We build linear drives in our own machine shop and sell them from a catalogue to makers of presses, moulding machines and motion platforms. Those customers are replacing hydraulic cylinders and ask for an electric roller-screw cylinder that hangs in trunnion bearings.

1. Stroke 400 mm, in three builds: motor beside the cylinder, motor in line behind it, and bare for the customer's own drive. We expect to sell 200 of each a year.
2. Hanging payload: 1,180 kg with the motor beside, 1,220 kg in line. Lift it continuously at 250 mm/s and hold it with the power off.
3. Rod end and mounting must bear 46 kN along the rod, push or pull.
4. The machine's trunnion bearings have 42 mm bores, 22 mm deep, with inner faces 150 mm apart.
5. The machine's rod pin is 50 mm (m6) and doesn't turn. It sits in a clevis 35 mm wide inside and 75 mm outside, whose cheeks end 50 mm past the pin's axis; on one side the pin reaches 55 mm from the rod axis. It may lie 2 degrees out of square with the rod.
6. Retracted, trunnion axis to rod pin may be 800 mm at most.
7. Some frames leave 350 mm behind the trunnion axis and 400 mm to one side. Others leave 700 mm behind, but only 150 mm around the cylinder's axis.
8. Customers' own drives have a 145 mm recess, 5.5 mm deep, and four M10 threads on a 126 mm square. They take a 35 mm shaft (k6), 65 mm long, ending 74 mm behind the mounting face, with a 10 x 8 x 45 key.
9. If a powered build overruns at full speed, it must stop without metal striking metal.
10. 400 V three-phase supply; IP54. Screw and rod joint must take grease without dismantling.
11. No build over 110 kg, the limit of our assembly hoist.
12. This is a premium product: reliability comes before price, but price still counts.
13. We have no thread grinder and won't buy one for this.

**Design reasoning**

## What the loads ask for

The larger payload weighs 1,220 × 9.81 = 12.0 kN. At 250 mm/s that is 3 kW at the rod. The 46 kN case sizes the steel. It acts both ways, so every joint is followed in push and in pull.

A roller screw can be driven back by its load, so holding needs a brake. Its nut also tries to turn with the screw, so something must hold the rod.

## Four choices that set the layout

| Question | Chosen | Alternative | Why the alternative loses |
|---|---|---|---|
| Screw lead | 10 mm, driven 1:1 at 1,500 rpm | 15 mm | 25 N m × 2π × 0.79 / 0.015 m = 8.3 kN, too little for either payload |
| Holding the rod from turning | A fork on the machine's fixed pin | A key inside the tube | It needs a track over the whole stroke, cut into the bore that guides the nut |
| Trunnions | A separate ring, with the tube running through it | Tube butted against the ring's front | The nut's guide bands would cross a joint |
| Motor beside the cylinder | Toothed belt, 216 mm centres | Two equal gears | Each would be 216 mm across, wider than the 164 mm belt case |

All three builds share one linear unit. Its rear face is the customer's interface: a 145 mm spigot and four holes on a 126 mm square. Our own drives bolt to the same face.

## The roller screw, without a thread grinder

The screw is 39 mm at the pitch line, with five starts of 2 mm pitch. Ten 13 mm rollers run between it and a 65 mm nut thread. Rollers and nut have the same helix angle, so the rollers keep their place along the nut. Their 24-tooth ends run in two 120-tooth ring gears, which keep them parallel. Two guide rings space them.

Each roller has about 29 thread turns. Shared evenly, 46 kN is 46,000 / (10 × 29) = 159 N per contact. The roller flanks are crowned and touch at the pitch line.

The lathe cuts the flanks to final size before hardening, so they keep whatever distortion the quench leaves. Sorting the rollers by size removes backlash. It doesn't restore lead accuracy or even sharing, and this is the design's main weakness. Before release, lead and contact must be measured on hardened parts; if the load isn't shared, the threads must be hard-turned, or ground by a subcontractor.

## Following 46 kN through the steel

Four 40 x 90 x 23 angular contact bearings carry the screw, two facing each way.

- **Pull:** the shaft's lock nut pulls the bearings against a 10 mm web in the housing: 46,000 / (π × 90 × 10) = 16 MPa in shear. The housing then presses on the ring.
- **Push:** the bearings press on a threaded cover. The housing pulls on eight M8 screws, 5.8 kN each.
- **Screw neck, 37 mm:** 46,000 / 1,075 mm² = 43 MPa.
- **Push tube:** the groove near its front leaves 74 mm over a 62 mm thread, 1,282 mm², so 36 MPa before the notch effect.
- **Rod eye, across its bearing seat:** 46,000 / 870 mm² = 53 MPa nominal.
- **Trunnion stubs, 35 mm:** 23,000 N × 17 mm / 4,209 mm³ = 93 MPa. Hardened caps shrunk onto them give the 42 mm pins.
- **Buckling, fully extended:** 75/55 mm tube over 1,192.5 mm, π²EI/L² = 1,610 kN; 37 mm screw over the 466 mm between its collar and the nut's thread, 880 kN.

The protection tube carries no working thrust. It guides the nut on two polymer bands, and a bronze bush in its head guides the push tube.

The fork stands 46 mm from the rod axis. At 46 kN the screw puts 46,000 × 0.01 / (2π × 0.79) = 93 N m on the rod, so the fork presses on the pin with 2.0 kN. Each prong is 14.9 x 8 mm and loaded 40 mm from its root: 2,015 × 40 / 296 mm³ = 272 MPa, under half the roughly 600 MPa at which hardened cast 42CrMo4 yields.

## Motor, brake and the last 32 mm

The bought servo gives 25 N m at 1,500 rpm and 70 N m peak. In line that makes 25 × 2π × 0.79 / 0.01 = 12.4 kN. The belt takes about 3%, leaving 12.0 kN. The payload puts 1,220 × 9.81 × 0.01 / 2π = 19 N m on a 32 N m brake, bought to close within 30 ms.

Peak belt pull is 70 / 0.0458 = 1,530 N, on a belt good for 1,800 N. The in-line jaw coupling is rated at 325 N m. Its adapter is 134 mm long: 74 mm of screw shaft, 58 mm of motor shaft and 2 mm between them.

Limit switches trip 0.5 mm past the stroke, and rubber bumpers are met at 32 mm. Rotor, coupling and screw store about 90 J (½ × 0.0072 × 157²) and the payload 38 J. The falling payload leaves about 55 of the 70 N m for braking, so the stop takes 130 / 55 = 2.4 rad, or 3.8 mm of the 31.5 mm available.

The brake sets this length, for the case that the motor's torque is cut. While it closes, the falling payload's 15 N m speed 0.0105 kg m² up from 157 to 200 rad/s, over 5.4 rad. The closed brake then needs 130 × (200 / 157)² / (32 − 15) = 12.4 rad. Together that is 17.8 rad, or 28.3 mm; with only 5 mm past each end, the nut would meet the rubber 24 mm too soon. The collar that trips the switches is 38 mm wide, so they stay tripped all the way to the bumper.

## Making 200 of each build

At this volume nearly everything is cut from bar, tube and plate. The fork is the exception: milled from solid, about nine tenths of its block would become chips.

| Pieces | Material | Main steps |
|---|---|---|
| Bearing housing | C45 | Saw, turn, drill, paint |
| Trunnion ring | 42CrMo4 | Flame-cut, turn, mill, grind |
| Trunnion pins | 42CrMo4 | Turn, harden, grind |
| Protection tube | S355 | Turn true to the bore, drill, hone, paint |
| Push tube | S355 | Hone, turn, grind, chrome |
| Screw shaft, roller nut | 42CrMo4 | Turn, thread, harden, grind plain diameters |
| Rollers | 100Cr6 | Turn, thread, hob, harden, grind journals |
| Ring gears | 42CrMo4 | Turn, broach, harden, grind |
| Guide rings | 100Cr6 | Turn, ream, harden, grind |
| Guide head; cover and spacer | S355; C45 | Turn |
| Guide bush; tip slider | Sintered bronze; phosphor bronze | Turn |
| Rod eye; eye nut | 42CrMo4; C45 | Turn, mill the eye, plate |
| Fork | 42CrMo4 | Investment cast, mill, harden |
| Inline adapter | S355 | Saw, turn, drill |
| Motor plate, clamp frame, tension block | S355 | Mill |
| Belt cover; lid | Aluminium 6061; 5052 | Mill; laser |
| Bumpers, gasket | NBR | Die cut |

An aluminium belt cover weighs about 2.2 kg, against 6.3 kg in steel.

Motors, bearings, belt, pulleys, coupling, seals, guide bands, switches, breathers and grease nipples are bought.

## Closing it up, and opening it again

1. Press the bearings onto the bare screw and lock them. Warm the housing, slide them in and fit the cover.
2. Run the loaded nut onto the screw. Fit the tip bearing, slider and push tube.
3. Slide the ring, tube and head over as one barrel and tighten the eight screws.
4. Fit the rod end, then the drive.

The side motor slides 2 mm down to free the belt and 1 mm up to tension it. A nipple at half stroke greases the rollers, and another under the eye greases the rod joint. Power and feedback plug into the motor, and each switch has its own plug. No cable moves with the rod, and there are no hoses.

## Verdicts

| Need | Verdict |
|---|---|
| Payload at 250 mm/s | To be tested: it needs about 76% screw efficiency for the payload alone, 77% with the rod's own weight, and 79% is assumed; a screw that falls short needs a stronger motor. The screw's losses, 25 × 157 × 0.21 = 0.8 kW, heat it: temperature and cooling in continuous lifting are to be worked out |
| Holding without power | In line, met: 19 of 32 N m. With the motor beside, not met: the brake holds only while the belt is whole |
| 46 kN | Steel sections pass statically: at most 272 MPa, in the fork, which yields at roughly 600 MPa; fatigue of fork and trunnion stubs to be calculated; load sharing in the unground threads and the life of the thrust bearings to be tested |
| Trunnion, pin and drive interfaces | Met: 42 mm pins, 22 long, shoulders 150 apart; ball 50 mm in bore, 35 wide; spigot 145 mm, 5 long; shaft 35 mm, 65 long, ending 74 behind. The ball joint takes the 2 degrees, with 0.2 mm left between eye and clevis |
| 800 mm retracted | Met, 792.5 mm |
| Room, motor beside | Met: 296 mm behind, 342 mm to the side; whether the screw's own brake fits in the 54 mm left behind is to be checked |
| Room, in line | Met: 597 mm behind, which leaves 103 mm for the motor's plugs, and 126 mm from the axis, with angled plugs on the switches |
| Overrun at full speed | With the motor braking, met: 3.8 of 31.5 mm, which leaves 27.7 mm for the drive's delay, 0.11 s at full speed. With the motor's torque cut, to be tested: the brake stops the payload in 28.3 of 31.5 mm if it closes within 30 ms and grips with its full 32 N m while still turning, which leaves 3.2 mm for the drive's delay, 12.8 ms at full speed; what a weaker grip leaves over is too much for 10 mm of rubber, and would call for a stronger brake |
| 400 V three-phase | Met: a 400 V servo, fed by a three-phase drive in a cabinet |
| IP54 | To be tested: scraper, shaft seal, gasket and sintered breathers |
| Greasing | Met for screw and rod joint: a nipple each, the screw's reached at half stroke |
| 110 kg | About 94 kg for the heaviest build, estimated without the screw's own brake; to be weighed with it |
| Reliability | Not shown: the life of screw, belt and bearings under the payload is to be calculated |
| Price | Not costed; machining times and suppliers' prices are needed before release |

Two risks remain. With the motor beside the cylinder, the brake holds through the belt, so a broken belt drops the load. Before release, the screw there needs its own spring-applied brake, and a sensor that drops it as soon as screw and motor no longer turn together. Still to be worked out are the brake's torque, which must also catch a load that has begun to fall, its grip on the 14.5 mm of shaft behind the pulley, and its seat, as the 3 mm lid can't carry it. The model doesn't have this brake and sensor yet. The bare build has no brake, so the customer's drive must hold it; our catalogue must call for a brake that holds 46,000 × 0.01 / 2π = 73 N m.

design.py (build123d, millimetres) builds the pieces and their assembly, and ends with product, the parts list, where each made piece names the folder of its shop programs. Its other words: bodies: what moves as one, the first standing still; joins: how the copies of a body hold; joints: a tree, each at 0 in the pose drawn; stops: copies that meet at the end of a range; couples: gears, screws, belts and cables; cables: drawn only; order: each copy with the way it comes from, and how far; show: about six seconds of the product at work; stands: false if it is held, hung or bolted down; mounted: what a wall, door or bench holds; hosted: borne by the machine named in part_of; part_of: the larger machine; in_place: wound, tied or threaded where it sits; yearly: how many are made in a year; spec: the ratings, loads, sizes and flows of such a product; drives: what moves each axis; tools: tool points with their payload. Part 1 of 2:

FILE: design.py
"""Electric cylinder with a planetary roller screw, 39 x 10, stroke 400, in its three builds: parallel, inline and bare."""
import math

from build123d import *

# In a cylinder z runs from the housing's rear face toward the rod eye, y is up and x lies along the trunnions.

# Fits and edges
FIT, RUN, SLIP, FREE = 0.04, 0.06, 0.08, 0.15  # play on the diameter: ground faces and f7 or g7 shafts, running fits, turned pilots, milled faces
PIN_PRESS, BUSH_PRESS, EYE_PRESS = 0.04, 0.09, 0.06  # interference
EDGE, LEAD_IN = 0.5, 1
FINE, RELIEF = 1.5, 4  # pitch of the large fine threads, and the width of their reliefs
UNDER, OVER = 2.4, 0.6  # a relief's diameter below an outer thread, and above an inner one
CLEARANCE = {6: 6.6, 8: 9, 10: 11}

# Travel
# Past each end the limit switch trips, then the nut meets its bumper. From full speed, 70 N m stop the 130 J of rotor, screw and falling payload in 3.8 mm.
# With the motor's torque cut, the brake closes within 30 ms and stops them in 28.3 mm
STROKE, TRIP, OVERSTROKE = 400, 0.5, 32
TRUNNION_Z = 194.5
FRONT_Z = TRUNNION_Z + 177.5 + STROKE + 2 * OVERSTROKE

# Bearing housing
HOUSING_D, SQUARE, SQUARE_CORNERS, FLANGE_T = 147, 150, 200, 23
CORNER_PITCH = 126  # four M10
SPIGOT_D, SPIGOT_L = 145, 5
PILOT_D, PILOT_L = 100, 5
BORE = 90  # of housing and tube
BEARING_D, BEARING_OD, BEARING_W, BEARINGS = 40, 90, 23, 4  # 7308
BEARING_BALL, BEARING_BALLS = 15, 12
STACK_Z, WEB_T, WEB_BORE, WEB_RECESS, WEB_RECESS_L = 30, 10, 68, 78, 2  # the web bears on the outer ring only
STACK_END = STACK_Z + BEARINGS * BEARING_W
COVER_THREAD, COVER_NOSE, COVER_POCKET, COVER_WALL = 100, 6, 78, 10
COVER_SET_Z, COVER_SET_L = 11, 20  # a set screw locks the cover once it clamps the bearings' outer rings
SEAL_OD, SEAL_W = 52, 7
SPANNER_D, SPANNER_DEPTH, SPANNER_PITCH = 6, 6, 76  # holes for a pin spanner
PORT, PORT_SPOT, PORT_SINK = 12, 20, 1.5  # M12x1.5
BREATHER_Z, BREATHER_ANGLE, BREATHER_IN = 153, 225, 5.5  # on the lower side, clear of the machine's bearing blocks
NIPPLE_SPOT, NIPPLE_SINK = 12, 1  # the seat of a grease nipple DIN 71412 A, M6
GREASE_NIPPLE_D = 6  # thread, major diameter
GREASE_NIPPLE_DEEP = 5.5  # length of the thread
GREASE_NIPPLE_AF = 7  # hexagon, across flats
GREASE_NIPPLE_BODY = 3  # height of the hexagon
GREASE_NIPPLE_ANGLE = 0  # the head's lean from the thread's axis
GREASE_NIPPLE_Z = 3  # height at which the head's axis leaves the thread's
GREASE_NIPPLE_OUT = 0  # along the head's axis to its foot
GREASE_NIPPLE_HEAD = 6.5  # diameter of the head's bead, which the coupler grips

# Trunnion ring and pins
RING_W, RING_FLATS, NECK_L, NECK_R = 52, 138, 40, 8
RING_Z = TRUNNION_Z - RING_W / 2
RING_PCD, RING_SCREWS, RING_SCREW_L, RING_SPOT = 127, 8, 70, 14
PIN_D, PIN_L, SHOULDER_D, SHOULDER_SPAN = 42, 22, 50, 150
# Two stubs, in one piece with the ring, carry the thrust: 93 MPa in bending at 46 kN. Each pin is a hardened cap, shrunk on its stub
STUB_D, STUB_R, STUB_CENTRE, PIN_FLOOR, PIN_PLAY = 35, 1.5, 3, 3, 0.07  # shrinking swells the pin to f7

# Protection tube and guide head
TUBE_D, HEAD_SHOWN = 105, 18
TUBE_THREAD, TUBE_THREAD_L, TUBE_PILOT = 98, 26, 99  # the tube runs right through the ring, so that the guide bands have one bore
TUBE_IN = RING_W + NECK_L - PILOT_L - EDGE
HEAD_THREAD, HEAD_THREAD_L = 95, 26
BUSH_OD, BUSH_L = 82, 64
BUSH_BORE, HEAD_PLAY = 75.1, 0.1  # pressing the bush in closes its bore by 0.06 and swells the head's pilot by 0.03
SCRAPER_OD, SCRAPER_W, SCRAPER_LIP = 85, 7, 3
BUMPER_D, BUMPER_T, BUMPER_BORE, REAR_BUMPER_BORE = 88, 10, 78, 69  # 90 Shore A; the rear one takes the nut's whole face
SWITCH_D, SWITCH_L, SWITCH_BACK = 12, 45, 1  # the switch's face is set back from the bore
FRONT_BREATHER_Z = 740  # it airs the room ahead of the guide bands, between the front switch and the bumper
TUBE_Z = RING_Z + RING_W + NECK_L - TUBE_IN
TUBE_L = FRONT_Z - HEAD_SHOWN - TUBE_Z

# Roller screw: 90 degree threads. Rollers and nut have one helix angle, so the rollers keep their place in the nut
SCREW_D, STARTS, PITCH = 39, 5, 2
LEAD = STARTS * PITCH
ROLLER_D = SCREW_D / (STARTS - 2)
NUT_D = SCREW_D + 2 * ROLLER_D
ORBIT, ROLLERS = (SCREW_D + ROLLER_D) / 2, 10
ADDENDUM, DEDENDUM = 0.25, 0.35
# The rollers are sorted by size and matched to screw and nut, which leaves no backlash. Their flanks are crowned, and touch at the pitch line.
# All three threads want a thread grinder after hardening. This shop has none, so its lathe cuts them to their ground size
ROLLER_TOOTH, NUT_TOOTH, CROWN_R = PITCH / 2, PITCH / 2, ROLLER_D / math.sqrt(2)
CROSSING = (LEAD / SCREW_D + PITCH / ROLLER_D) ** 2 / math.pi ** 2 / (2 / SCREW_D + 2 / ROLLER_D)
SCREW_TOOTH = PITCH - ROLLER_TOOTH - CROSSING  # thinner, as the screw's helix crosses the rollers'
SCREW_DEDENDUM = (PITCH - SCREW_TOOTH) / 2  # its groove is a full V
MODULE, TEETH, SHIFT, PRESSURE_ANGLE, BACKLASH = 0.5, 24, -0.4, 20, 0.05
PINION_TIP = 12.4  # the roller's ends clear the screw's crests
RING_TEETH, RING_TIP, RING_ROOT = STARTS * TEETH, 62.6, 64.7  # they mesh at 30 degrees, with a contact ratio of 1.3
GEAR_OD, GEAR_W, GEAR_TEETH_W = 70, 18, 12
GUIDE_OD, GUIDE_BORE, GUIDE_T = 66, 39.8, 5.8  # the rings run close round the screw, and keep the grease in the nut
JOURNAL_D, JOURNAL_L, ROLLER_NECK, ROLLER_NECK_L, CENTRE_D = 6, 5.5, 10, 6.5, 2  # the hob runs out in the neck
NUT_OD, NUT_L, NUT_MOUTH, NUT_THREAD_L, NUT_SOCKET = 85.5, 142, 26, 60, 32
TARGET_D, TARGET_W = 89.2, 38  # the switches see this collar at 1.4, and not the nut's body at 3.25; it keeps them tripped until the nut is on its bumper
BAND_W, BAND_T, BAND_Z, BAND_GAP = 15, 3, (40, 80), 2
GEAR_PIN_D, GEAR_PIN_L, GEAR_PIN_BACK = 3, 8, 0.4  # a stepped punch sinks each pin until it ends just short of the bore in which the guide ring turns
# At half stroke the tube's nipple fills the channel between the bands, whichever way the nut is turned, and four holes lead on to the rollers
GREASE_D, GREASE_ANGLES, GREASE_Z = 4, (0, 90, 180, 270), (BAND_Z[0] + BAND_W + BAND_Z[1]) / 2
CLIPS = {70: (73, 2.5, 6.2), 42: (44.5, 1.75, 4.1), 20: (19, 1.2, 2.6)}  # DIN 472 and 471: groove, thickness, width
CLIP_PLAY = 0.15
NUT_Z = STACK_END + WEB_T + BUMPER_T + OVERSTROKE
MESH_Z = NUT_Z + NUT_MOUTH
HEAD_Z = NUT_Z + NUT_L + STROKE + OVERSTROKE + BUMPER_T
HEAD_L = FRONT_Z - HEAD_Z
GEAR_PIN_Z = (GEAR_W + GEAR_TEETH_W) / 2
TARGET_Z, NUT_SET_Z = NUT_L - TARGET_W, NUT_L - TARGET_W / 2
SWITCH_Z = (NUT_Z + TARGET_Z - TRIP, NUT_Z + NUT_L + STROKE + TRIP)
NIPPLE_Z = NUT_Z + GREASE_Z + STROKE / 2

# Screw shaft
INPUT_D, INPUT_L, INPUT_OUT, LAND_D = 35, 65, 74, 38  # the pulley seats against the seal's land
SEAT_Z = INPUT_L - INPUT_OUT
PARALLEL_KEY_B = 10  # width
PARALLEL_KEY_H = 8  # height
PARALLEL_KEY_L = 45  # length over the round ends
PARALLEL_KEY_CHAMFER = 0.5  # chamfer of the long edges
KEY, KEY_Z = (PARALLEL_KEY_B, PARALLEL_KEY_H, 5, PARALLEL_KEY_L), -35.5  # DIN 6885: width, height, depth in the shaft, length
LOCK_OD, LOCK_W, SPACER_W, COLLAR_D, COLLAR_W = 58, 18, 5, 54, 12
THREAD_Z, THREAD_L, SCREW_NECK = MESH_Z - 18 * PITCH, 532, 37
TIP_D, TIP_OD, TIP_W, TIP_Z, TIP_SHOULDER, TIP_END = 20, 42, 12, 722, 26, 739  # an open 6004, so that air passes through it
SLIDER_WALL, SLIDER_BORE = 5, 37

# Push tube and rod end
PUSH_D, PUSH_BORE, PUSH_OUT, PUSH_PLAY = 75, 55, OVERSTROKE + 11, 0.1  # the chrome takes 0.04 of the play; the rear bumper may give 8 before the fork meets the scraper
PUSH_RING, PUSH_RING_W, PUSH_RING_D = 7, 1.5, 74  # the fine groove round its front end
VENT_D, VENT_Z = 5, 39  # the push tube breathes here, and not through the nut
EYE_THREAD, EYE_PITCH, EYE_THREAD_L, EYE_RELIEF = 62, 2, 40, 5
EYE_D, EYE_T, EYE_REACH, EYE_NECK, EYE_LIP = 104, 31, 108, 66, 62  # the bearing is pressed home against the lip
BALL_BORE, BALL_D, BALL_OD, BALL_W, RACE_W = 50, 66, 75, 35, 28  # GE 50 ES
RACE_GROOVE, RACE_HOLE, EYE_NIPPLE_LEAN = (5, 1), 3, 30  # its way for grease; the nipple stands under the eye and leans toward the shank
EYE_NUT_D, EYE_NUT_W = 78, 28
FORK_H, FORK_T, FORK_X, FORK_L, FORK_SLOT_L, FORK_R = 80, 8, 50, 130, 62, 8  # it clears a clevis up to 82 wide
FORK_SLOT, FORK_ROOT = BALL_BORE + 0.2, 2  # it slides over the machine's pin, 50 m6
LUG_W, LUG_H, LUG_SPAN = 12, 4, 74  # they key the fork to the push tube
PUSH_Z = NUT_Z + NUT_L - NUT_SOCKET
PUSH_END = FRONT_Z + PUSH_OUT
PUSH_L = PUSH_END - PUSH_Z
EYE_Z = PUSH_END + EYE_REACH

# Servo motor, IEC flange FF165
MOTOR_W, MOTOR_L, MOTOR_FLANGE_T, MOTOR_CORNERS, MOTOR_PCD = 140, 246, 13, 190, 165
MOTOR_FLATS, MOTOR_DIAGONAL, RIB_AT, RIB_R, MOTOR_POCKET = 134, 146, (64, 39), 6, 36
MOTOR_BOSS_D, MOTOR_BOSS_TOP, MOTOR_BOSS_L, MOTOR_BOSS_R, MOTOR_COVER_L = 62, 50, 10, 3, 54
PAD_W, PAD_L, PAD_H = 60, 48, 8
SOCKETS = ((14, 30, 110, 46, 32), (-17, 20, 94, 36, 25))  # power and feedback: x, diameter, height, reach, foot
MOTOR_SPIGOT, MOTOR_SPIGOT_L, MOTOR_SHAFT, MOTOR_SHAFT_L = 130, 3.5, 32, 58
MOTOR_RECESS, MOTOR_KEY_Z = 100, 27  # its key is the same size as the screw's
MOTOR_ROOM, STATOR_Z, STATOR_L, STATOR_BORE, WINDING_L = 126, -29, 116, 84, 9  # the air gap carries 20 kPa at the rated torque
MOTOR_JOURNAL, MOTOR_BEARING_OD, MOTOR_BEARING_W = 40, 68, 15
BRAKE_D, BRAKE_L, RESOLVER_D, RESOLVER_L, MOTOR_TAIL, LEAD_WAY = 104, 37, 52, 18, 20, 12
SOCKET_Z = PAD_L / 2 - MOTOR_L

# Inline drive
ADAPTER_L, ADAPTER_CORNERS = 134, 192
ADAPTER_BORE = 122
HUB_D, HUB_L, JAW_GAP, JAW_BORE, JAWS = 80, 45, 24, 40, 4  # jaw coupling size 38
HUB_SET = (ADAPTER_L + SEAT_Z - JAW_GAP) / 2 - HUB_L  # from its shaft's shoulder: each hub is clamped on a gauge that stands on the flange, so that the spider isn't pinched
CLAMP_W, CLAMP_SLIT, CLAMP_X, CLAMP_Y, CLAMP_SCREW_L = 14, 1.5, 27, 12, 30  # the slit collar of each hub and pulley, and the seat of its M8 screw

# Parallel drive
CASE_W, CASE_BELOW, CASE_ABOVE, CASE_CORNER = 164, 80, 290, 5
PLATE_T, COVER_H, LID_T, LID_CORNER = 15, 77, 3, 3
GASKET_T, GASKET_SET = 1, 0.8  # as cut, and under the cover
CASE_SCREW_X, CASE_SCREW_PITCH, CASE_SCREW_ROWS = 76, 64, 6
CASE_SIDE, CASE_END, CASE_R, PLATE_BORE = 12, 5, 11, 104
LEDGE_H, LID_SCREW_L = 20, 12  # the end walls are as thick as the sides where they take the lid's two short screws
BELT_PITCH, BELT_W, BELT_TEETH, PULLEY_TEETH = 8, 30, 90, 36  # 720-8M-30, high-torque: it pulls 550 N at the rated torque and 1530 N at the peak, and may pull 1800
BELT_LAND, BELT_BACK, BELT_TOOTH = 0.7, 1.6, ((1, 3.2), (1.8, 2.6), (2.4, 1.6), (2.9, 0))
PULLEY_HUB_D, PULLEY_W, PULLEY_FLANGE, PULLEY_FLANGE_T = 75, 32, 98, 1.5  # 36-8M-30
BELT_Z = PULLEY_W / 2 - MOTOR_SHAFT_L  # the motor's shaft runs through its whole pulley
SLACK, TAKE_UP = 2, 1  # the motor slides down to free the belt, and up as it stretches; its flange always covers the slot
FRAME_W, FRAME_T, FRAME_BORE, FRAME_CORNER, FRAME_SCREW_L = 134, 10, 108, 7, 40
FRAME_SPIGOT, FRAME_SPIGOT_L = MOTOR_SPIGOT - FREE, 3  # it keeps the frame in the plate's slot until the motor is in
BLOCK, BLOCK_Y, BLOCK_PITCH, JACK_H, JACK_L = (50, 20, 18), 116, 32, 8, 55
CENTRES = (BELT_TEETH - PULLEY_TEETH) * BELT_PITCH / 2
SLOT_Y, SLOT_L = CENTRES + (TAKE_UP - SLACK) / 2, TAKE_UP + SLACK
CASE_H, CASE_MID = CASE_ABOVE + CASE_BELOW, (CASE_ABOVE - CASE_BELOW) / 2
MOTOR_PITCH = MOTOR_PCD * math.cos(math.radians(45))

# Where the builds lie: the middle of each rear face
BUILDS = {"parallel": (-522, 18, CASE_BELOW), "inline": (0, 0, SQUARE / 2), "bare": (492, -350, SQUARE / 2)}

BASE = (Align.CENTER, Align.CENTER, Align.MIN)
HANGING = (Align.CENTER, Align.CENTER, Align.MAX)


def polar(radius, angle):
    return radius * math.cos(math.radians(angle)), radius * math.sin(math.radians(angle))


def grid(pitch, y=0):
    return [(i * pitch / 2, y + j * pitch / 2) for i, j in ((1, 1), (-1, 1), (-1, -1), (1, -1))]


RING_HOLES = [polar(RING_PCD / 2, (k + 0.5) * 360 / RING_SCREWS) for k in range(RING_SCREWS)]
ROLLER_ANGLES = [k * 360 / ROLLERS for k in range(ROLLERS)]
CASE_HOLES = [(side * CASE_SCREW_X, CASE_MID + (k - (CASE_SCREW_ROWS - 1) / 2) * CASE_SCREW_PITCH) for side in (1, -1) for k in range(CASE_SCREW_ROWS)]
LID_HOLES = [(0, CASE_MID + side * (CASE_H - CASE_SIDE) / 2) for side in (1, -1)]
BLOCK_HOLES = [(side * BLOCK_PITCH / 2, 0) for side in (1, -1)]


def radial(radius, angle, z):
    """A place on a round face, looking outward."""
    return Rot(0, 0, angle) * Pos(radius, 0, z) * Rot(0, 90, 0)


def outline(profile):
    """The corners (radius, z, radius of the arc that ends there) of a turned profile.
    It is given anticlockwise as (diameter, z), with a third size for a chamfer or, if negative, a fillet; or (diameter, z, 0, radius) to end an arc."""
    points, out = [Vector(p[0] / 2, p[1]) for p in profile], []
    for k, (p, given) in enumerate(zip(points, profile)):
        edge, arc = (*given[2:], 0, 0)[:2]
        if not edge:
            out.append((p.X, p.Y, arc))
            continue
        back, on = (points[k - 1] - p).normalized(), (points[(k + 1) % len(points)] - p).normalized()
        a, b = p + back * abs(edge), p + on * abs(edge)
        out += [(a.X, a.Y, 0), (b.X, b.Y, math.copysign(edge, on.cross(back).Z) if edge < 0 else 0)]
    return out


def section(profile):
    """The sketch of a turned profile, to be revolved about Z."""
    corners = outline(profile)
    with BuildSketch(Plane.XZ) as sketch:
        with BuildLine():
            for a, b in zip(corners[-1:] + corners, corners):
                RadiusArc(a[:2], b[:2], -b[2]) if b[2] else Line(a[:2], b[:2])
        make_face()
    return sketch.sketch


def sleeve(outer, inner, length, edge=EDGE):
    return [(inner, 0, edge), (outer, 0, edge), (outer, length, edge), (inner, length, edge)]


def threaded_rod(diameter, starts, tooth, above, below, start, end, crown=math.inf):
    """A right-hand 90 degree thread from start to end, with a crest at z = 0 on +X; above and below: its heights from the pitch line; crown: the flanks' radius."""
    lead = starts * PITCH
    half = lambda r: tooth / 2 - r - math.sqrt(2) * r ** 2 / crown
    flank = [(half(r), r) for r in ((above, 0, -below) if crown < math.inf else (above, -below))]
    following = [(PITCH - z, r) for z, r in flank[::-1]]
    strips = [strip for strip in ([(-half(above), above), flank[0]], flank, [flank[-1], following[0]], following) if math.dist(strip[0], strip[-1]) > 1e-6]
    helices = [[Edge.make_helix(lead, lead, diameter / 2 + r, center=(0, 0, z)) for z, r in strip] for strip in strips]
    turn = [Shell.make_loft([Wire([edge]) for edge in strip]).face() if len(strip) > 2 else Face.make_surface_from_curves(*strip) for strip in helices]
    slab = Solid.make_box(2 * diameter, 2 * diameter, end - start, Plane((-diameter, -diameter, start)))
    faces = []
    for k in range(int(start // PITCH) - starts - 1, int(end // PITCH) + 2):
        for strip in (face.moved(Pos(0, 0, k * PITCH)) for face in turn):
            whole = start + PITCH < k * PITCH < end - lead - PITCH
            faces += [strip] if whole else [f for cut in [strip & slab] if cut for f in cut.faces()]
    rims = [e for f in faces for e in f.edges()]
    ends = [Face(Wire([e for e in rims if abs(e.start_point().Z - z) + abs(e.end_point().Z - z) < 1e-3])) for z in (start, end)]
    return Solid(Shell(faces + ends))


def involute(radius):
    """The polar angle of a roller tooth's flank at that radius."""
    angle = math.acos(min(1, MODULE * TEETH / 2 * math.cos(math.radians(PRESSURE_ANGLE)) / radius))
    return math.tan(angle) - angle


def gear_corners(size, tip, root, play):
    """For each tooth: root, three points of the flank, and the same back. size 1 is a roller's end; size 5 the room in the ring gear."""
    tooth = (math.pi / 2 + 2 * SHIFT * math.tan(math.radians(PRESSURE_ANGLE))) / TEETH + involute(MODULE * TEETH / 2) - involute(ROLLER_D / 2)
    half = lambda r: math.degrees((tooth + play / ROLLER_D) / size + involute(ROLLER_D / 2) - involute(r / size))
    low = max(root, size * MODULE * TEETH * math.cos(math.radians(PRESSURE_ANGLE))) / 2
    radii = ([root / 2] if low > root / 2 else []) + [low, (low + tip / 2) / 2, tip / 2]
    return [[polar(r, k * 360 / (size * TEETH) + side * half(r)) for side in (-1, 1) for r in radii[::-side]] for k in range(size * TEETH)]


def gear_sketch(size, tip, root, play):
    teeth, edges = gear_corners(size, tip, root, play), []
    for tooth, following in zip(teeth, teeth[1:] + teeth):
        mid = len(tooth) // 2
        edges += [Edge.make_three_point_arc(*tooth[mid - 3:mid]), Edge.make_line(*tooth[mid - 1:mid + 1]), Edge.make_three_point_arc(*tooth[mid:mid + 3])]
        edges += [Edge.make_line(*tooth[:2]), Edge.make_line(*tooth[-2:])] * (mid > 3) + [Edge.make_line(tooth[-1], following[0])]
    return Face(Wire(edges))


def tap_depth(size, engaged):
    """Depths of thread and of drilled hole for a screw that goes so far in."""
    pitch = {6: 1, 8: 1.25, 10: 1.5}[size]
    return engaged + 2 * pitch, engaged + 4 * pitch


def tapped(size, engaged):
    """The room of a blind tapped hole that runs down from z = 0."""
    thread, hole = tap_depth(size, engaged)
    core = {6: 5, 8: 6.8, 10: 8.5}[size]
    with BuildPart() as room:
        Cylinder(size / 2, thread, align=HANGING)
        Cylinder(core / 2, hole, align=HANGING)
    return room.part


# ---------------------------------------------------------------- the fixed body

HOUSING = [
    (COVER_THREAD, -SPIGOT_L, LEAD_IN), (SPIGOT_D - FIT, -SPIGOT_L, EDGE), (SPIGOT_D - FIT, 0), (SQUARE_CORNERS, 0), (SQUARE_CORNERS, FLANGE_T),
    (HOUSING_D, FLANGE_T, -1), (HOUSING_D, RING_Z), (PILOT_D - SLIP, RING_Z), (PILOT_D - SLIP, RING_Z + PILOT_L, EDGE), (BORE, RING_Z + PILOT_L, LEAD_IN),
    (BORE, STACK_END + WEB_T), (WEB_BORE, STACK_END + WEB_T, EDGE), (WEB_BORE, STACK_END + WEB_RECESS_L, EDGE), (WEB_RECESS, STACK_END + WEB_RECESS_L),
    (WEB_RECESS, STACK_END, EDGE), (BEARING_OD, STACK_END), (BEARING_OD, STACK_Z - RELIEF, LEAD_IN),
    (COVER_THREAD + OVER, STACK_Z - RELIEF), (COVER_THREAD + OVER, STACK_Z - 2 * RELIEF), (COVER_THREAD, STACK_Z - 2 * RELIEF)]


def make_bearing_housing():
    with BuildPart() as housing:
        revolve(section(HOUSING), axis=Axis.Z)
        Box(SQUARE, SQUARE, 4 * RING_Z, mode=Mode.INTERSECT)
        with Locations(*grid(CORNER_PITCH)):
            Cylinder(CLEARANCE[10] / 2, FLANGE_T, align=BASE, mode=Mode.SUBTRACT)
        with Locations(*[(x, y, RING_Z) for x, y in RING_HOLES]):
            add(tapped(8, RING_SCREW_L - RING_W), mode=Mode.SUBTRACT)
        with Locations(radial(HOUSING_D / 2 - PORT_SINK, BREATHER_ANGLE, BREATHER_Z)):  # the breather's port
            Cylinder(PORT_SPOT / 2, PORT_SINK, align=BASE, mode=Mode.SUBTRACT)
            Cylinder(PORT / 2, HOUSING_D / 4, align=HANGING, mode=Mode.SUBTRACT)
        with Locations(radial(0, 180, COVER_SET_Z)):
            Cylinder(8 / 2, SQUARE, align=BASE, mode=Mode.SUBTRACT)
    return housing.part


NECK_END = RING_W + NECK_L
RING_THREAD = (PILOT_L + EDGE, PILOT_L + EDGE + TUBE_THREAD_L + RELIEF / 2)
TRUNNION_RING = [
    (PILOT_D, 0, LEAD_IN), (HOUSING_D, 0), (HOUSING_D, RING_W), (TUBE_D, RING_W, -NECK_R), (TUBE_D, NECK_END, 0.3), (TUBE_PILOT, NECK_END, LEAD_IN),
    (TUBE_PILOT, RING_THREAD[1] + EDGE), (TUBE_THREAD, RING_THREAD[1]), (TUBE_THREAD, RING_THREAD[0]), (PILOT_D, RING_THREAD[0])]
SHOULDER_T = (SHOULDER_SPAN - RING_FLATS) / 2
STUB_L = SHOULDER_T + PIN_L - PIN_FLOOR - EDGE
STUB = [(0, 0), (STUB_D + PIN_PRESS + 2 * STUB_R, 0), (STUB_D + PIN_PRESS, STUB_R, 0, -STUB_R), (STUB_D + PIN_PRESS, STUB_L, LEAD_IN),
        (STUB_CENTRE, STUB_L), (0, STUB_L - STUB_CENTRE / 2 / math.tan(math.radians(30)))]


def make_trunnion_ring():
    with BuildPart() as stub:
        revolve(section(STUB), axis=Axis.Z)
    with BuildPart() as ring:
        revolve(section(TRUNNION_RING), axis=Axis.Z)
        Box(RING_FLATS, 2 * HOUSING_D, 4 * NECK_END, mode=Mode.INTERSECT)
        with Locations(*[radial(RING_FLATS / 2, angle, RING_W / 2) for angle in (0, 180)]):
            add(stub.part)
        with Locations(*RING_HOLES):
            Cylinder(CLEARANCE[8] / 2, RING_W, align=BASE, mode=Mode.SUBTRACT)
            with Locations((0, 0, RING_W)):
                Cylinder(RING_SPOT / 2, NECK_R, align=BASE, mode=Mode.SUBTRACT)
    return ring.part


PIN_END = SHOULDER_T + PIN_L
TRUNNION_PIN = [
    (0, PIN_END - PIN_FLOOR), (STUB_D, PIN_END - PIN_FLOOR, -EDGE), (STUB_D, 0, STUB_R + EDGE), (SHOULDER_D, 0, EDGE), (SHOULDER_D, SHOULDER_T, EDGE),
    (PIN_D - PIN_PLAY, SHOULDER_T, -1), (PIN_D - PIN_PLAY, PIN_END, LEAD_IN), (0, PIN_END)]


def make_trunnion_pin():
    with BuildPart() as pin:
        revolve(section(TRUNNION_PIN), axis=Axis.Z)
    return pin.part


PROTECTION_TUBE = [
    (BORE, 0, LEAD_IN), (TUBE_THREAD, 0, FINE), (TUBE_THREAD, TUBE_THREAD_L), (TUBE_THREAD - UNDER, TUBE_THREAD_L),
    (TUBE_THREAD - UNDER, TUBE_THREAD_L + RELIEF), (TUBE_PILOT - SLIP, TUBE_THREAD_L + RELIEF), (TUBE_PILOT - SLIP, TUBE_IN), (TUBE_D, TUBE_IN, 0.3),
    (TUBE_D, TUBE_L, 0.3), (HEAD_THREAD, TUBE_L, EDGE), (HEAD_THREAD, TUBE_L - HEAD_THREAD_L), (HEAD_THREAD + OVER, TUBE_L - HEAD_THREAD_L),
    (HEAD_THREAD + OVER, TUBE_L - HEAD_THREAD_L - RELIEF), (BORE, TUBE_L - HEAD_THREAD_L - RELIEF, LEAD_IN)]


def make_protection_tube():
    with BuildPart() as tube:
        revolve(section(PROTECTION_TUBE), axis=Axis.Z)
        with Locations(*[radial(TUBE_D / 2 - PORT_SINK, 180, z - TUBE_Z) for z in (*SWITCH_Z, FRONT_BREATHER_Z)]):  # ports for the switches and the breather
            Cylinder(PORT_SPOT / 2, PORT_SINK, align=BASE, mode=Mode.SUBTRACT)
            Cylinder(PORT / 2, TUBE_D / 4, align=HANGING, mode=Mode.SUBTRACT)
        with Locations(radial(TUBE_D / 2 - NIPPLE_SINK, 180, NIPPLE_Z - TUBE_Z)):  # for the grease nipple
            Cylinder(NIPPLE_SPOT / 2, NIPPLE_SINK, align=BASE, mode=Mode.SUBTRACT)
            Cylinder(GREASE_NIPPLE_D / 2, TUBE_D / 4, align=HANGING, mode=Mode.SUBTRACT)
    return tube.part


HEAD_IN = HEAD_L - HEAD_SHOWN
GUIDE_HEAD = [
    (BUSH_OD, 0, EDGE), (BORE - HEAD_PLAY, 0, LEAD_IN), (BORE - HEAD_PLAY, HEAD_IN - HEAD_THREAD_L), (HEAD_THREAD, HEAD_IN - HEAD_THREAD_L, FINE), (HEAD_THREAD, HEAD_IN - RELIEF),
    (HEAD_THREAD - UNDER, HEAD_IN - RELIEF), (HEAD_THREAD - UNDER, HEAD_IN), (TUBE_D, HEAD_IN, 0.3), (TUBE_D, HEAD_L, LEAD_IN), (SCRAPER_OD, HEAD_L, EDGE),
    (SCRAPER_OD, HEAD_L - SCRAPER_W), (PUSH_D + 2, HEAD_L - SCRAPER_W, EDGE), (PUSH_D + 2, BUSH_L, EDGE), (BUSH_OD, BUSH_L)]
HEAD_SPANNER = radial(TUBE_D / 2, 180, HEAD_IN + HEAD_SHOWN / 2)


def make_guide_head():
    with BuildPart() as head:
        revolve(section(GUIDE_HEAD), axis=Axis.Z)
        with Locations(HEAD_SPANNER):  # for a hook spanner
            Cylinder(SPANNER_D / 2, SPANNER_DEPTH, align=HANGING, mode=Mode.SUBTRACT)
    return head.part


GUIDE_BUSH = sleeve(BUSH_OD + BUSH_PRESS, BUSH_BORE, BUSH_L, 0.8)


def make_guide_bush():
    """Porous bronze, filled with oil for its life."""
    with BuildPart() as bush:
        revolve(section(GUIDE_BUSH), axis=Axis.Z)
    return bush.part


def make_bumper(bore=BUMPER_BORE):
    with BuildPart() as bumper:
        with BuildSketch():
            Circle(BUMPER_D / 2)
            Circle(bore / 2, mode=Mode.SUBTRACT)
        extrude(amount=BUMPER_T)
    return bumper.part


def make_rear_bumper():
    return make_bumper(REAR_BUMPER_BORE)


COVER_L = STACK_Z + SPIGOT_L
BEARING_COVER = [
    (SEAL_OD, 0, EDGE), (COVER_THREAD, 0, FINE), (COVER_THREAD, COVER_L - COVER_NOSE, FINE), (BEARING_OD - 0.2, COVER_L - COVER_NOSE), (BEARING_OD - 0.2, COVER_L, EDGE),
    (COVER_POCKET, COVER_L, EDGE), (COVER_POCKET, COVER_WALL), (LAND_D + 6, COVER_WALL, EDGE), (LAND_D + 6, SEAL_W, EDGE), (SEAL_OD, SEAL_W)]
COVER_HOLES = [polar(SPANNER_PITCH / 2, angle) for angle in (0, 180)]


def make_bearing_cover():
    with BuildPart() as cover:
        revolve(section(BEARING_COVER), axis=Axis.Z)
        with Locations(*COVER_HOLES):
            Cylinder(SPANNER_D / 2, SPANNER_DEPTH, align=BASE, mode=Mode.SUBTRACT)
    return cover.part


# ---------------------------------------------------------------- the roller screw

LOCK_Z = STACK_Z - SPACER_W - LOCK_W
THREAD_END = THREAD_Z + THREAD_L
SCREW_MAJOR = SCREW_D + 2 * ADDENDUM
SCREW_CHAMFER = (SCREW_MAJOR - SCREW_NECK) / 2
TIP_GROOVE = TIP_Z + TIP_W
SCREW_SHAFT = [
    (0, -INPUT_OUT), (INPUT_D, -INPUT_OUT, LEAD_IN), (INPUT_D, SEAT_Z), (LAND_D, SEAT_Z, 0.3), (LAND_D, LOCK_Z - 1),
    (BEARING_D, LOCK_Z), (BEARING_D, STACK_Z - 2 * RELIEF + 2), (BEARING_D - UNDER, STACK_Z - 2 * RELIEF + 2),
    (BEARING_D - UNDER, STACK_Z - 2), (BEARING_D, STACK_Z - 2, EDGE), (BEARING_D, STACK_END, -1), (COLLAR_D, STACK_END, EDGE), (COLLAR_D, STACK_END + COLLAR_W, EDGE),
    (SCREW_NECK, STACK_END + COLLAR_W, -2), (SCREW_NECK, THREAD_Z), (SCREW_MAJOR, THREAD_Z + SCREW_CHAMFER), (SCREW_MAJOR, THREAD_END - SCREW_CHAMFER), (SCREW_NECK, THREAD_END),
    (TIP_SHOULDER, THREAD_END, -1), (TIP_SHOULDER, TIP_Z, EDGE), (TIP_D, TIP_Z), (TIP_D, TIP_GROOVE), (CLIPS[TIP_D][0], TIP_GROOVE),
    (CLIPS[TIP_D][0], TIP_GROOVE + CLIPS[TIP_D][1] + CLIP_PLAY), (TIP_D, TIP_GROOVE + CLIPS[TIP_D][1] + CLIP_PLAY), (TIP_D, TIP_END, EDGE), (0, TIP_END)]


def chamfered(rod, core, start, end):
    """A threaded rod with both ends chamfered down to its core."""
    with BuildPart() as thread:
        add(rod)
        corners = [section([(core - 2, z - way), (core + 6, z - way), (core + 6, z + 3 * way)]) for z, way in ((start, 1), (end, -1))]
        revolve([corner.face() for corner in corners], axis=Axis.Z, mode=Mode.SUBTRACT)
    return thread.part


def make_screw_shaft():
    rod = threaded_rod(SCREW_D, STARTS, SCREW_TOOTH, ADDENDUM, SCREW_DEDENDUM, 0, THREAD_L)
    with BuildPart() as ends:
        revolve(section(SCREW_SHAFT), axis=Axis.Z)
        with Locations((0, 0, THREAD_Z)):
            Cylinder(COLLAR_D, THREAD_L, align=BASE, mode=Mode.SUBTRACT)
        with BuildSketch(Plane.XZ.offset(KEY[2] - INPUT_D / 2)):
            with Locations((0, KEY_Z)):
                SlotOverall(KEY[3], KEY[0], rotation=90)
        extrude(amount=-KEY[1], mode=Mode.SUBTRACT)
    with BuildPart() as screw:
        add([chamfered(rod, SCREW_NECK, 0, THREAD_L).moved(Pos(0, 0, THREAD_Z)), *ends.solids()])
    return screw.part


NUT_MINOR = NUT_D - 2 * ADDENDUM
NUT_SEAT_END = NUT_L - NUT_SOCKET
NUT_CLIP_Z = (NUT_MOUTH - GEAR_W - CLIPS[GEAR_OD][1] - CLIP_PLAY, NUT_MOUTH + NUT_THREAD_L + GEAR_W)
NUT_PIN_Z = (NUT_MOUTH - GEAR_PIN_Z, NUT_MOUTH + NUT_THREAD_L + GEAR_PIN_Z)
BAND_SEAT = BORE - 2 * BAND_T


def groove(face, floor, z, width):
    return [(face, z), (floor, z), (floor, z + width), (face, z + width)]


def clip_groove(size, z):
    return groove(size, CLIPS[size][0], z, CLIPS[size][1] + CLIP_PLAY)[::-1]


ROLLER_NUT = [
    (GEAR_OD, 0, LEAD_IN), (NUT_OD, 0, LEAD_IN), *[p for z in BAND_Z for p in groove(NUT_OD, BAND_SEAT, z, BAND_W + 0.2)],
    (NUT_OD, TARGET_Z), (TARGET_D, TARGET_Z), (TARGET_D, NUT_L, EDGE), (PUSH_D, NUT_L, EDGE),
    (PUSH_D, NUT_SEAT_END + RELIEF), (PUSH_D + OVER, NUT_SEAT_END + RELIEF), (PUSH_D + OVER, NUT_SEAT_END), (GEAR_OD, NUT_SEAT_END, 0.3), *clip_groove(GEAR_OD, NUT_CLIP_Z[1]),
    (GEAR_OD, NUT_MOUTH + NUT_THREAD_L), (NUT_MINOR, NUT_MOUTH + NUT_THREAD_L), (NUT_MINOR, NUT_MOUTH), (GEAR_OD, NUT_MOUTH), *clip_groove(GEAR_OD, NUT_CLIP_Z[0])]


def make_roller_nut():
    room = threaded_rod(NUT_D, STARTS, PITCH - NUT_TOOTH, DEDENDUM, ADDENDUM, 0, NUT_THREAD_L)
    with BuildPart() as nut:
        revolve(section([(NUT_MINOR - 2, p[1]) if p[0] == NUT_MINOR else p for p in ROLLER_NUT]), axis=Axis.Z)
        with Locations(*[radial(NUT_OD / 2, angle, z) for z in NUT_PIN_Z for angle in (0, 180)]):
            Cylinder(GEAR_PIN_D / 2, NUT_OD / 4, align=HANGING, mode=Mode.SUBTRACT)
        with Locations(radial(TARGET_D / 2, 0, NUT_SET_Z)):
            Cylinder(6 / 2, NUT_OD / 4, align=HANGING, mode=Mode.SUBTRACT)
        with Locations(*[radial(NUT_OD / 2, angle, GREASE_Z) for angle in GREASE_ANGLES]):
            Cylinder(GREASE_D / 2, NUT_OD / 4, align=HANGING, mode=Mode.SUBTRACT)
        add(room.moved(Pos(0, 0, NUT_MOUTH)), mode=Mode.SUBTRACT)
    return nut.part


ROLLER_MAJOR, ROLLER_CORE = ROLLER_D + 2 * ADDENDUM, ROLLER_D - 1
ROLLER_CHAMFER = (ROLLER_MAJOR - ROLLER_CORE) / 2
PINION_ROOT = MODULE * (TEETH - 2.5 + 2 * SHIFT)
ROLLER_THREAD = (PITCH / 2, NUT_THREAD_L - PITCH / 2)
PINION_Z = (0.2 - GEAR_TEETH_W, ROLLER_THREAD[0] - ROLLER_NECK_L)
ROLLER_END = PINION_Z[0] - JOURNAL_L
ROLLER_HALF = [
    (0, ROLLER_END + CENTRE_D / 2 / math.tan(math.radians(30))), (CENTRE_D, ROLLER_END), (JOURNAL_D - RUN, ROLLER_END, EDGE), (JOURNAL_D - RUN, PINION_Z[0]), (PINION_TIP, PINION_Z[0]), (PINION_TIP, PINION_Z[1]),
    (ROLLER_NECK, PINION_Z[1]), (ROLLER_NECK, ROLLER_THREAD[0], -EDGE), (ROLLER_CORE, ROLLER_THREAD[0]), (ROLLER_MAJOR, ROLLER_THREAD[0] + ROLLER_CHAMFER)]
ROLLER = ROLLER_HALF + [(d, NUT_THREAD_L - z, *edge) for d, z, *edge in ROLLER_HALF[::-1]]


def make_roller():
    rod = threaded_rod(ROLLER_D, 1, ROLLER_TOOTH, ADDENDUM, DEDENDUM, *ROLLER_THREAD, CROWN_R)
    with BuildPart() as end:
        revolve(section([*ROLLER_HALF[:4], (0, PINION_Z[0])]), axis=Axis.Z)
        extrude(gear_sketch(1, PINION_TIP, PINION_ROOT, -BACKLASH).moved(Pos(0, 0, PINION_Z[0])), amount=PINION_Z[1] - PINION_Z[0], dir=(0, 0, 1))
        revolve(section([(0, PINION_Z[1]), *ROLLER_HALF[6:8], (ROLLER_NECK + 1.5, ROLLER_THREAD[0]), (ROLLER_NECK + 1.5, ROLLER_THREAD[0] + 1), (0, ROLLER_THREAD[0] + 1)]), axis=Axis.Z)
        mirror(about=Plane.XY.offset(NUT_THREAD_L / 2))
    with BuildPart() as roller:
        add([chamfered(rod, ROLLER_CORE, *ROLLER_THREAD), *end.solids()])
    return roller.part


RING_GEAR = [(RING_TIP, 0), (GEAR_OD - FIT, 0, 0.6), (GEAR_OD - FIT, GEAR_W, 0.3), (GUIDE_OD, GEAR_W, 0.3), (GUIDE_OD, GEAR_TEETH_W), (RING_TIP, GEAR_TEETH_W)]


def make_ring_gear():
    with BuildPart() as gear:
        revolve(section([(RING_TIP - 1, p[1]) if p[0] == RING_TIP else p for p in RING_GEAR]), axis=Axis.Z)
        extrude(gear_sketch(STARTS, RING_ROOT, RING_TIP, BACKLASH), amount=GEAR_W, dir=(0, 0, 1), mode=Mode.SUBTRACT)
        with Locations(*[radial(GEAR_OD / 2, angle, GEAR_PIN_Z) for angle in (0, 180)]):
            Cylinder(GEAR_PIN_D / 2, GEAR_OD / 8, align=HANGING, mode=Mode.SUBTRACT)
    return gear.part


GUIDE_RING, GUIDE_HOLE = sleeve(GUIDE_OD - 0.1, GUIDE_BORE, GUIDE_T), JOURNAL_D + 0.05


def make_guide_ring():
    with BuildPart() as ring:
        revolve(section(GUIDE_RING), axis=Axis.Z)
        with Locations(*[(*polar(ORBIT, angle), GUIDE_T) for angle in ROLLER_ANGLES]):
            CounterSinkHole(GUIDE_HOLE / 2, JOURNAL_D / 2 + 0.4, counter_sink_angle=90)
    return ring.part


SPACER = sleeve(COLLAR_D, BEARING_D + 0.1, SPACER_W)


def make_spacer():
    with BuildPart() as spacer:
        revolve(section(SPACER), axis=Axis.Z)
    return spacer.part


SLIDER_L = 2 * SLIDER_WALL + TIP_W
TIP_SLIDER = [
    (SLIDER_BORE, 0, EDGE), (PUSH_BORE - 0.3, 0, LEAD_IN), (PUSH_BORE - 0.3, SLIDER_L, LEAD_IN), (TIP_OD, SLIDER_L, EDGE),
    *clip_groove(TIP_OD, SLIDER_WALL + TIP_W), (TIP_OD, SLIDER_WALL), (SLIDER_BORE, SLIDER_WALL, 0.3)]


def make_tip_slider():
    with BuildPart() as slider:
        revolve(section(TIP_SLIDER), axis=Axis.Z)
    return slider.part


# ---------------------------------------------------------------- push tube and rod end

PUSH_TUBE = [
    (PUSH_BORE, 0, LEAD_IN), (PUSH_D, 0, LEAD_IN), (PUSH_D, NUT_SOCKET), (PUSH_D - UNDER, NUT_SOCKET), (PUSH_D - UNDER, NUT_SOCKET + RELIEF), (PUSH_D - PUSH_PLAY, NUT_SOCKET + RELIEF),
    *groove(PUSH_D - PUSH_PLAY, PUSH_RING_D, PUSH_L - PUSH_RING - PUSH_RING_W, PUSH_RING_W), (PUSH_D - PUSH_PLAY, PUSH_L, LEAD_IN), (EYE_THREAD, PUSH_L, EDGE), (EYE_THREAD, PUSH_L - EYE_THREAD_L), (EYE_THREAD + OVER, PUSH_L - EYE_THREAD_L),
    (EYE_THREAD + OVER, PUSH_L - EYE_THREAD_L - EYE_RELIEF), (PUSH_BORE, PUSH_L - EYE_THREAD_L - EYE_RELIEF, EDGE)]


def make_push_tube():
    with BuildPart() as tube:
        revolve(section(PUSH_TUBE), axis=Axis.Z)
        with Locations((0, 0, PUSH_L)):
            Box(2 * PUSH_D, LUG_W, LUG_H + EDGE, align=HANGING, mode=Mode.SUBTRACT)
        with Locations(*[radial(PUSH_D / 2, angle, VENT_Z) for angle in (90, 270)]):
            Cylinder(VENT_D / 2, PUSH_D / 4, align=HANGING, mode=Mode.SUBTRACT)
    return tube.part


EYE_TAIL, EYE_SEAT = EYE_REACH + EYE_THREAD_L - 2, BALL_OD - EYE_PRESS
EYE_TANGENT = polar(EYE_D / 2, math.degrees(math.acos(EYE_D / 2 / math.hypot(EYE_THREAD / 2, EYE_NECK)) - math.atan2(EYE_NECK, EYE_THREAD / 2)))
ROD_EYE = [(0, -EYE_TAIL), (EYE_THREAD, -EYE_TAIL, EYE_PITCH), (EYE_THREAD, -EYE_NECK), (2 * EYE_TANGENT[0], EYE_TANGENT[1]), (0, EYE_D / 2, 0, EYE_D / 2)]
EYE_NIPPLE = Rot(EYE_NIPPLE_LEAN, 0, 0) * radial(EYE_D / 2 - NIPPLE_SINK, 270, 0)


def make_rod_eye():
    with BuildPart() as eye:
        revolve(section(ROD_EYE), axis=Axis.Z)
        with Locations(*[(side * (EYE_T + EYE_D) / 2, 0, -EYE_NECK - 2) for side in (1, -1)]):
            Box(EYE_D, 2 * EYE_D, 2 * EYE_D, align=BASE, mode=Mode.SUBTRACT)
        with Locations(radial(RACE_W / 2, 0, 0)):
            Cylinder(EYE_SEAT / 2, EYE_T, align=HANGING, mode=Mode.SUBTRACT)
            Cylinder(EYE_LIP / 2, EYE_T, align=BASE, mode=Mode.SUBTRACT)
        chamfer(eye.faces().filter_by(Axis.X).sort_by(Axis.X)[0].inner_wires()[0].edges(), EDGE)
        with Locations(EYE_NIPPLE):  # it feeds the groove in the bearing's outer ring
            Cylinder(NIPPLE_SPOT / 2, NIPPLE_SPOT, align=BASE, mode=Mode.SUBTRACT)
            Cylinder(GREASE_NIPPLE_D / 2, EYE_D / 4, align=HANGING, mode=Mode.SUBTRACT)
    return eye.part


EYE_NUT = [(EYE_THREAD, 0, EDGE), (EYE_NUT_D, 0, EDGE), (EYE_NUT_D, EYE_NUT_W, 2), (EYE_THREAD, EYE_NUT_W, EDGE)]
EYE_NUT_SPANNER = radial(EYE_NUT_D / 2, 180, EYE_NUT_W / 2)


def make_eye_nut():
    with BuildPart() as nut:
        revolve(section(EYE_NUT), axis=Axis.Z)
        with Locations(EYE_NUT_SPANNER):  # for a hook spanner
            Cylinder(SPANNER_D / 2, SPANNER_DEPTH - 1, align=HANGING, mode=Mode.SUBTRACT)
    return nut.part


FORK_BORE = EYE_THREAD + 1


def make_fork():
    """It straddles the machine's pin beside the eye, and so keeps the push tube from turning."""
    with BuildPart() as fork:
        with BuildSketch():
            Circle(FORK_H / 2)
            Rectangle(FORK_X, FORK_H, align=(Align.MAX, Align.CENTER))
        extrude(amount=FORK_T)
        Box(LUG_SPAN, LUG_W - FREE, LUG_H, align=HANGING)
        Hole(FORK_BORE / 2)
        with BuildSketch(Plane.YZ.offset(-FORK_X)):
            Rectangle(FORK_H, FORK_L, align=(Align.CENTER, Align.MIN))
            with Locations((0, FORK_L)):
                RectangleRounded(FORK_SLOT, 2 * FORK_SLOT_L, FORK_R, mode=Mode.SUBTRACT)
        extrude(amount=FORK_T)
        fillet(fork.edges().filter_by(Axis.Y).sort_by_distance((FORK_T - FORK_X, 0, FORK_T))[0], FORK_ROOT)
    return fork.part


# ---------------------------------------------------------------- inline drive

INLINE_ADAPTER = [
    (MOTOR_SPIGOT + SLIP, -ADAPTER_L, LEAD_IN), (ADAPTER_CORNERS, -ADAPTER_L), (ADAPTER_CORNERS, 0), (SPIGOT_D + FIT, 0, EDGE), (SPIGOT_D + FIT, -SPIGOT_L - EDGE),
    (ADAPTER_BORE, -SPIGOT_L - EDGE, EDGE), (ADAPTER_BORE, MOTOR_SPIGOT_L + EDGE - ADAPTER_L, EDGE), (MOTOR_SPIGOT + SLIP, MOTOR_SPIGOT_L + EDGE - ADAPTER_L)]
FLANGE_SCREW_IN, MOTOR_SCREW_IN = 12, 12


def make_inline_adapter():
    with BuildPart() as adapter:
        revolve(section(INLINE_ADAPTER), axis=Axis.Z)
        Box(SQUARE, SQUARE, 4 * ADAPTER_L, mode=Mode.INTERSECT)
        with Locations(*grid(CORNER_PITCH)):
            add(tapped(10, FLANGE_SCREW_IN), mode=Mode.SUBTRACT)
        with Locations(*[Pos(x, y, -ADAPTER_L) * Rot(180, 0, 0) for x, y in grid(MOTOR_PITCH)]):
            add(tapped(10, MOTOR_SCREW_IN), mode=Mode.SUBTRACT)
    return adapter.part


# ---------------------------------------------------------------- parallel drive

def case_sketch(inside=False, corner=CASE_CORNER):
    with BuildSketch() as sketch:
        with Locations((0, CASE_MID)):
            if inside:
                RectangleRounded(CASE_W - 2 * CASE_SIDE, CASE_H - 2 * CASE_END, CASE_R)
            else:
                Rectangle(CASE_W, CASE_H)
                chamfer(sketch.vertices(), corner)
    return sketch.sketch


CASE_SCREW_L, BLOCK_SCREW_L = 90, 25
PLATE_PILOT, PLATE_SLOT = SPIGOT_D + FREE, MOTOR_SPIGOT + FREE
CASE_SCREW_IN = round(CASE_SCREW_L - LID_T - COVER_H - GASKET_SET)

def make_motor_plate():
    with BuildPart() as plate:
        extrude(case_sketch(), amount=-PLATE_T)
        chamfer(plate.faces().sort_by(Axis.Z)[-1].edges(), 2)
        CounterBoreHole(PLATE_BORE / 2, PLATE_PILOT / 2, SPIGOT_L + EDGE)
        with Locations(*grid(CORNER_PITCH)):
            Hole(10 / 2)
        with BuildSketch():  # the motor slides here to tension the belt
            with Locations((0, SLOT_Y)):
                SlotCenterToCenter(SLOT_L, PLATE_SLOT, rotation=90)
            with Locations(*grid(MOTOR_PITCH, SLOT_Y)):
                SlotCenterToCenter(SLOT_L, CLEARANCE[10], rotation=90)
        extrude(amount=-PLATE_T, mode=Mode.SUBTRACT)
        with Locations(*[Pos(x, y, -PLATE_T) * Rot(180, 0, 0) for x, y in CASE_HOLES + [(x, BLOCK_Y) for x, _ in BLOCK_HOLES]]):
            add(tapped(6, CASE_SCREW_IN), mode=Mode.SUBTRACT)
    return plate.part


def make_belt_cover():
    with BuildPart() as cover:
        extrude(case_sketch(), amount=-COVER_H)
        extrude(case_sketch(inside=True), amount=LEDGE_H - COVER_H, mode=Mode.SUBTRACT)
        with BuildSketch():
            with Locations((0, CASE_MID)):
                RectangleRounded(CASE_W - 2 * CASE_SIDE, CASE_H - 2 * CASE_SIDE, CASE_R)
        extrude(amount=-COVER_H, mode=Mode.SUBTRACT)
        with Locations(*CASE_HOLES):
            Hole(CLEARANCE[6] / 2)
        with Locations(*[Pos(x, y, -COVER_H) * Rot(180, 0, 0) for x, y in LID_HOLES]):
            add(tapped(6, LID_SCREW_L - LID_T), mode=Mode.SUBTRACT)
    return cover.part


def make_belt_lid():
    """It is laid on flange sealant."""
    with BuildPart() as lid:
        extrude(case_sketch(corner=LID_CORNER), amount=LID_T)
        with Locations(*CASE_HOLES, *LID_HOLES):
            Hole(CLEARANCE[6] / 2)
    return lid.part


def make_gasket():
    with BuildPart() as gasket:
        extrude(case_sketch(), amount=GASKET_T)
        extrude(case_sketch(inside=True), amount=GASKET_T, mode=Mode.SUBTRACT)
        with Locations(*CASE_HOLES):
            Hole(CLEARANCE[6] / 2)
    return gasket.part


def make_clamp_frame():
    with BuildPart() as frame:
        with BuildSketch() as sketch:
            Rectangle(FRAME_W, FRAME_W)
            chamfer(sketch.vertices(), FRAME_CORNER)
            Circle(FRAME_BORE / 2, mode=Mode.SUBTRACT)
        extrude(amount=FRAME_T)
        with BuildSketch(Plane.XY.offset(FRAME_T)):
            Circle(FRAME_SPIGOT / 2)
            Circle(FRAME_BORE / 2, mode=Mode.SUBTRACT)
        extrude(amount=FRAME_SPIGOT_L)
        chamfer(frame.faces().sort_by(Axis.Z)[-1].outer_wire().edges(), EDGE)
        with Locations(*grid(MOTOR_PITCH)):
            Hole(10 / 2)
    return frame.part


def make_tension_block():
    with BuildPart() as block:
        Box(*BLOCK, align=HANGING)
        with Locations(*BLOCK_HOLES):
            Hole(CLEARANCE[6] / 2)
        with Locations(Pos(0, 0, -JACK_H) * Rot(90, 0, 0)):
            Hole(8 / 2)
    return block.part


# ---------------------------------------------------------------- bought parts

def turned(profile):
    with BuildPart() as part:
        revolve(section(profile), axis=Axis.Z)
    return part.part


def make_cap_screw(size, length):
    """ISO 4762."""
    head, key = {6: (10, 5), 8: (13, 6), 10: (16, 8)}[size]
    with BuildPart() as screw:
        revolve(section([(0, -length), (size, -length, 0.6), (size, 0), (head, 0), (head, size, size / 10), (0, size)]), axis=Axis.Z)
        with BuildSketch(Plane.XY.offset(size)):
            RegularPolygon(key / 2, 6, major_radius=False)
        extrude(amount=-0.55 * size, mode=Mode.SUBTRACT)
    return screw.part


def make_set_screw(size, length):
    """ISO 4026."""
    with BuildPart() as screw:
        revolve(section([(0, -length), (size, -length, size / 10), (size, 0), (0, 0)]), axis=Axis.Z)
        with BuildSketch():
            RegularPolygon(size / 4, 6, major_radius=False)
        extrude(amount=-0.4 * size, mode=Mode.SUBTRACT)
    return screw.part


def make_hexagon(flats, height, bore=0, shank=0, length=0):
    """A nut, or a bolt with its shank down."""
    with BuildPart() as part:
        with BuildSketch():
            RegularPolygon(flats / 2, 6, major_radius=False)
        extrude(amount=height)
        if bore:
            Hole(bore / 2)
        if shank:
            revolve(section([(0, -length), (shank, -length, 0.6), (shank, 0), (0, 0)]), axis=Axis.Z)
    return part.part


def make_key(size):
    """DIN 6885 A; it stands on the keyway's floor at y = 0."""
    with BuildPart() as key:
        with BuildSketch(Plane.XZ):
            SlotOverall(size[3], size[0], rotation=90)
        extrude(amount=-size[1])
    return key.part


def make_parallel_key_key():
    with BuildPart() as key:
        with BuildSketch():
            SlotOverall(PARALLEL_KEY_L, PARALLEL_KEY_B)
        extrude(amount=PARALLEL_KEY_H)
        chamfer(key.faces().sort_by(Axis.Z)[0].edges() + key.faces().sort_by(Axis.Z)[-1].edges(), PARALLEL_KEY_CHAMFER)
    return key.part


def make_circlip(size):
    floor, thick, width = CLIPS[size]
    way = 1 if floor < size else -1
    eye = floor / 2 + way * width * 0.7
    with BuildPart() as clip:
        with BuildSketch():
            Circle(max(floor, floor + 2 * way * width) / 2)
            Circle(min(floor, floor + 2 * way * width) / 2, mode=Mode.SUBTRACT)
            Rectangle(size / 8, size, align=(Align.CENTER, Align.MAX), mode=Mode.SUBTRACT)
            with Locations(*[polar(eye, side * (4 + 50 * width / eye) - 90) for side in (1, -1)]):
                Circle(width / 6, mode=Mode.SUBTRACT)
        extrude(amount=thick)
    return clip.part


def make_split_ring(outer, inner, length, gap):
    with BuildPart() as ring:
        with BuildSketch():
            Circle(outer / 2)
            Circle(inner / 2, mode=Mode.SUBTRACT)
            Rectangle(gap, outer, align=(Align.CENTER, Align.MIN), mode=Mode.SUBTRACT)
        extrude(amount=length)
    return ring.part


def make_bearing_ring(inner, outer):
    """A ring of an angular contact bearing, with the balls' groove."""
    with BuildPart() as ring:
        revolve(section(sleeve(outer, inner, BEARING_W, 1.2)), axis=Axis.Z)
        with BuildSketch(Plane.XZ):
            with Locations(((BEARING_D + BEARING_OD) / 4, BEARING_W / 2)):
                Circle(BEARING_BALL / 2 + 0.03)
                Rectangle(BEARING_BALL - 1, BEARING_W, align=(Align.CENTER, Align.MIN if inner == BEARING_D else Align.MAX))
        revolve(axis=Axis.Z, mode=Mode.SUBTRACT)
    return ring.part


def make_bearing_balls():
    middle = (BEARING_D + BEARING_OD) / 2
    with BuildPart() as balls:
        revolve(section([(middle - 2, BEARING_W / 2 + 3), (middle + 2, BEARING_W / 2 + 3), (middle + 2, BEARING_W - 2), (middle - 2, BEARING_W - 2)]), axis=Axis.Z)
        with Locations((0, 0, BEARING_W / 2)), PolarLocations(middle / 2, BEARING_BALLS):
            Sphere(BEARING_BALL / 2)
    return balls.part


def make_lock_nut():
    with BuildPart() as nut:
        revolve(section(sleeve(LOCK_OD, BEARING_D, LOCK_W, LEAD_IN)), axis=Axis.Z)
        with PolarLocations(LOCK_OD / 2, 4):
            Box(5, 6, LOCK_W, align=BASE, mode=Mode.SUBTRACT)
    return nut.part


def make_shaft_seal():
    return turned([(LAND_D + 2, 0), (SEAL_OD, 0), (SEAL_OD, SEAL_W, EDGE), (SEAL_OD - 3, SEAL_W), (SEAL_OD - 3, 2), (LAND_D + 5, 2), (LAND_D + 5, 6), (LAND_D + 2, 6), (LAND_D, 5), (LAND_D, 4.5), (LAND_D + 2, 2)])


def make_scraper():
    top = SCRAPER_W + SCRAPER_LIP
    return turned([(PUSH_D + 2, 0), (SCRAPER_OD, 0, EDGE), (SCRAPER_OD, SCRAPER_W), (PUSH_D + 5, SCRAPER_W), (PUSH_D + 1.5, top), (PUSH_D - PUSH_PLAY, top), (PUSH_D - PUSH_PLAY, top - 1), (PUSH_D + 2, SCRAPER_W - 2)])
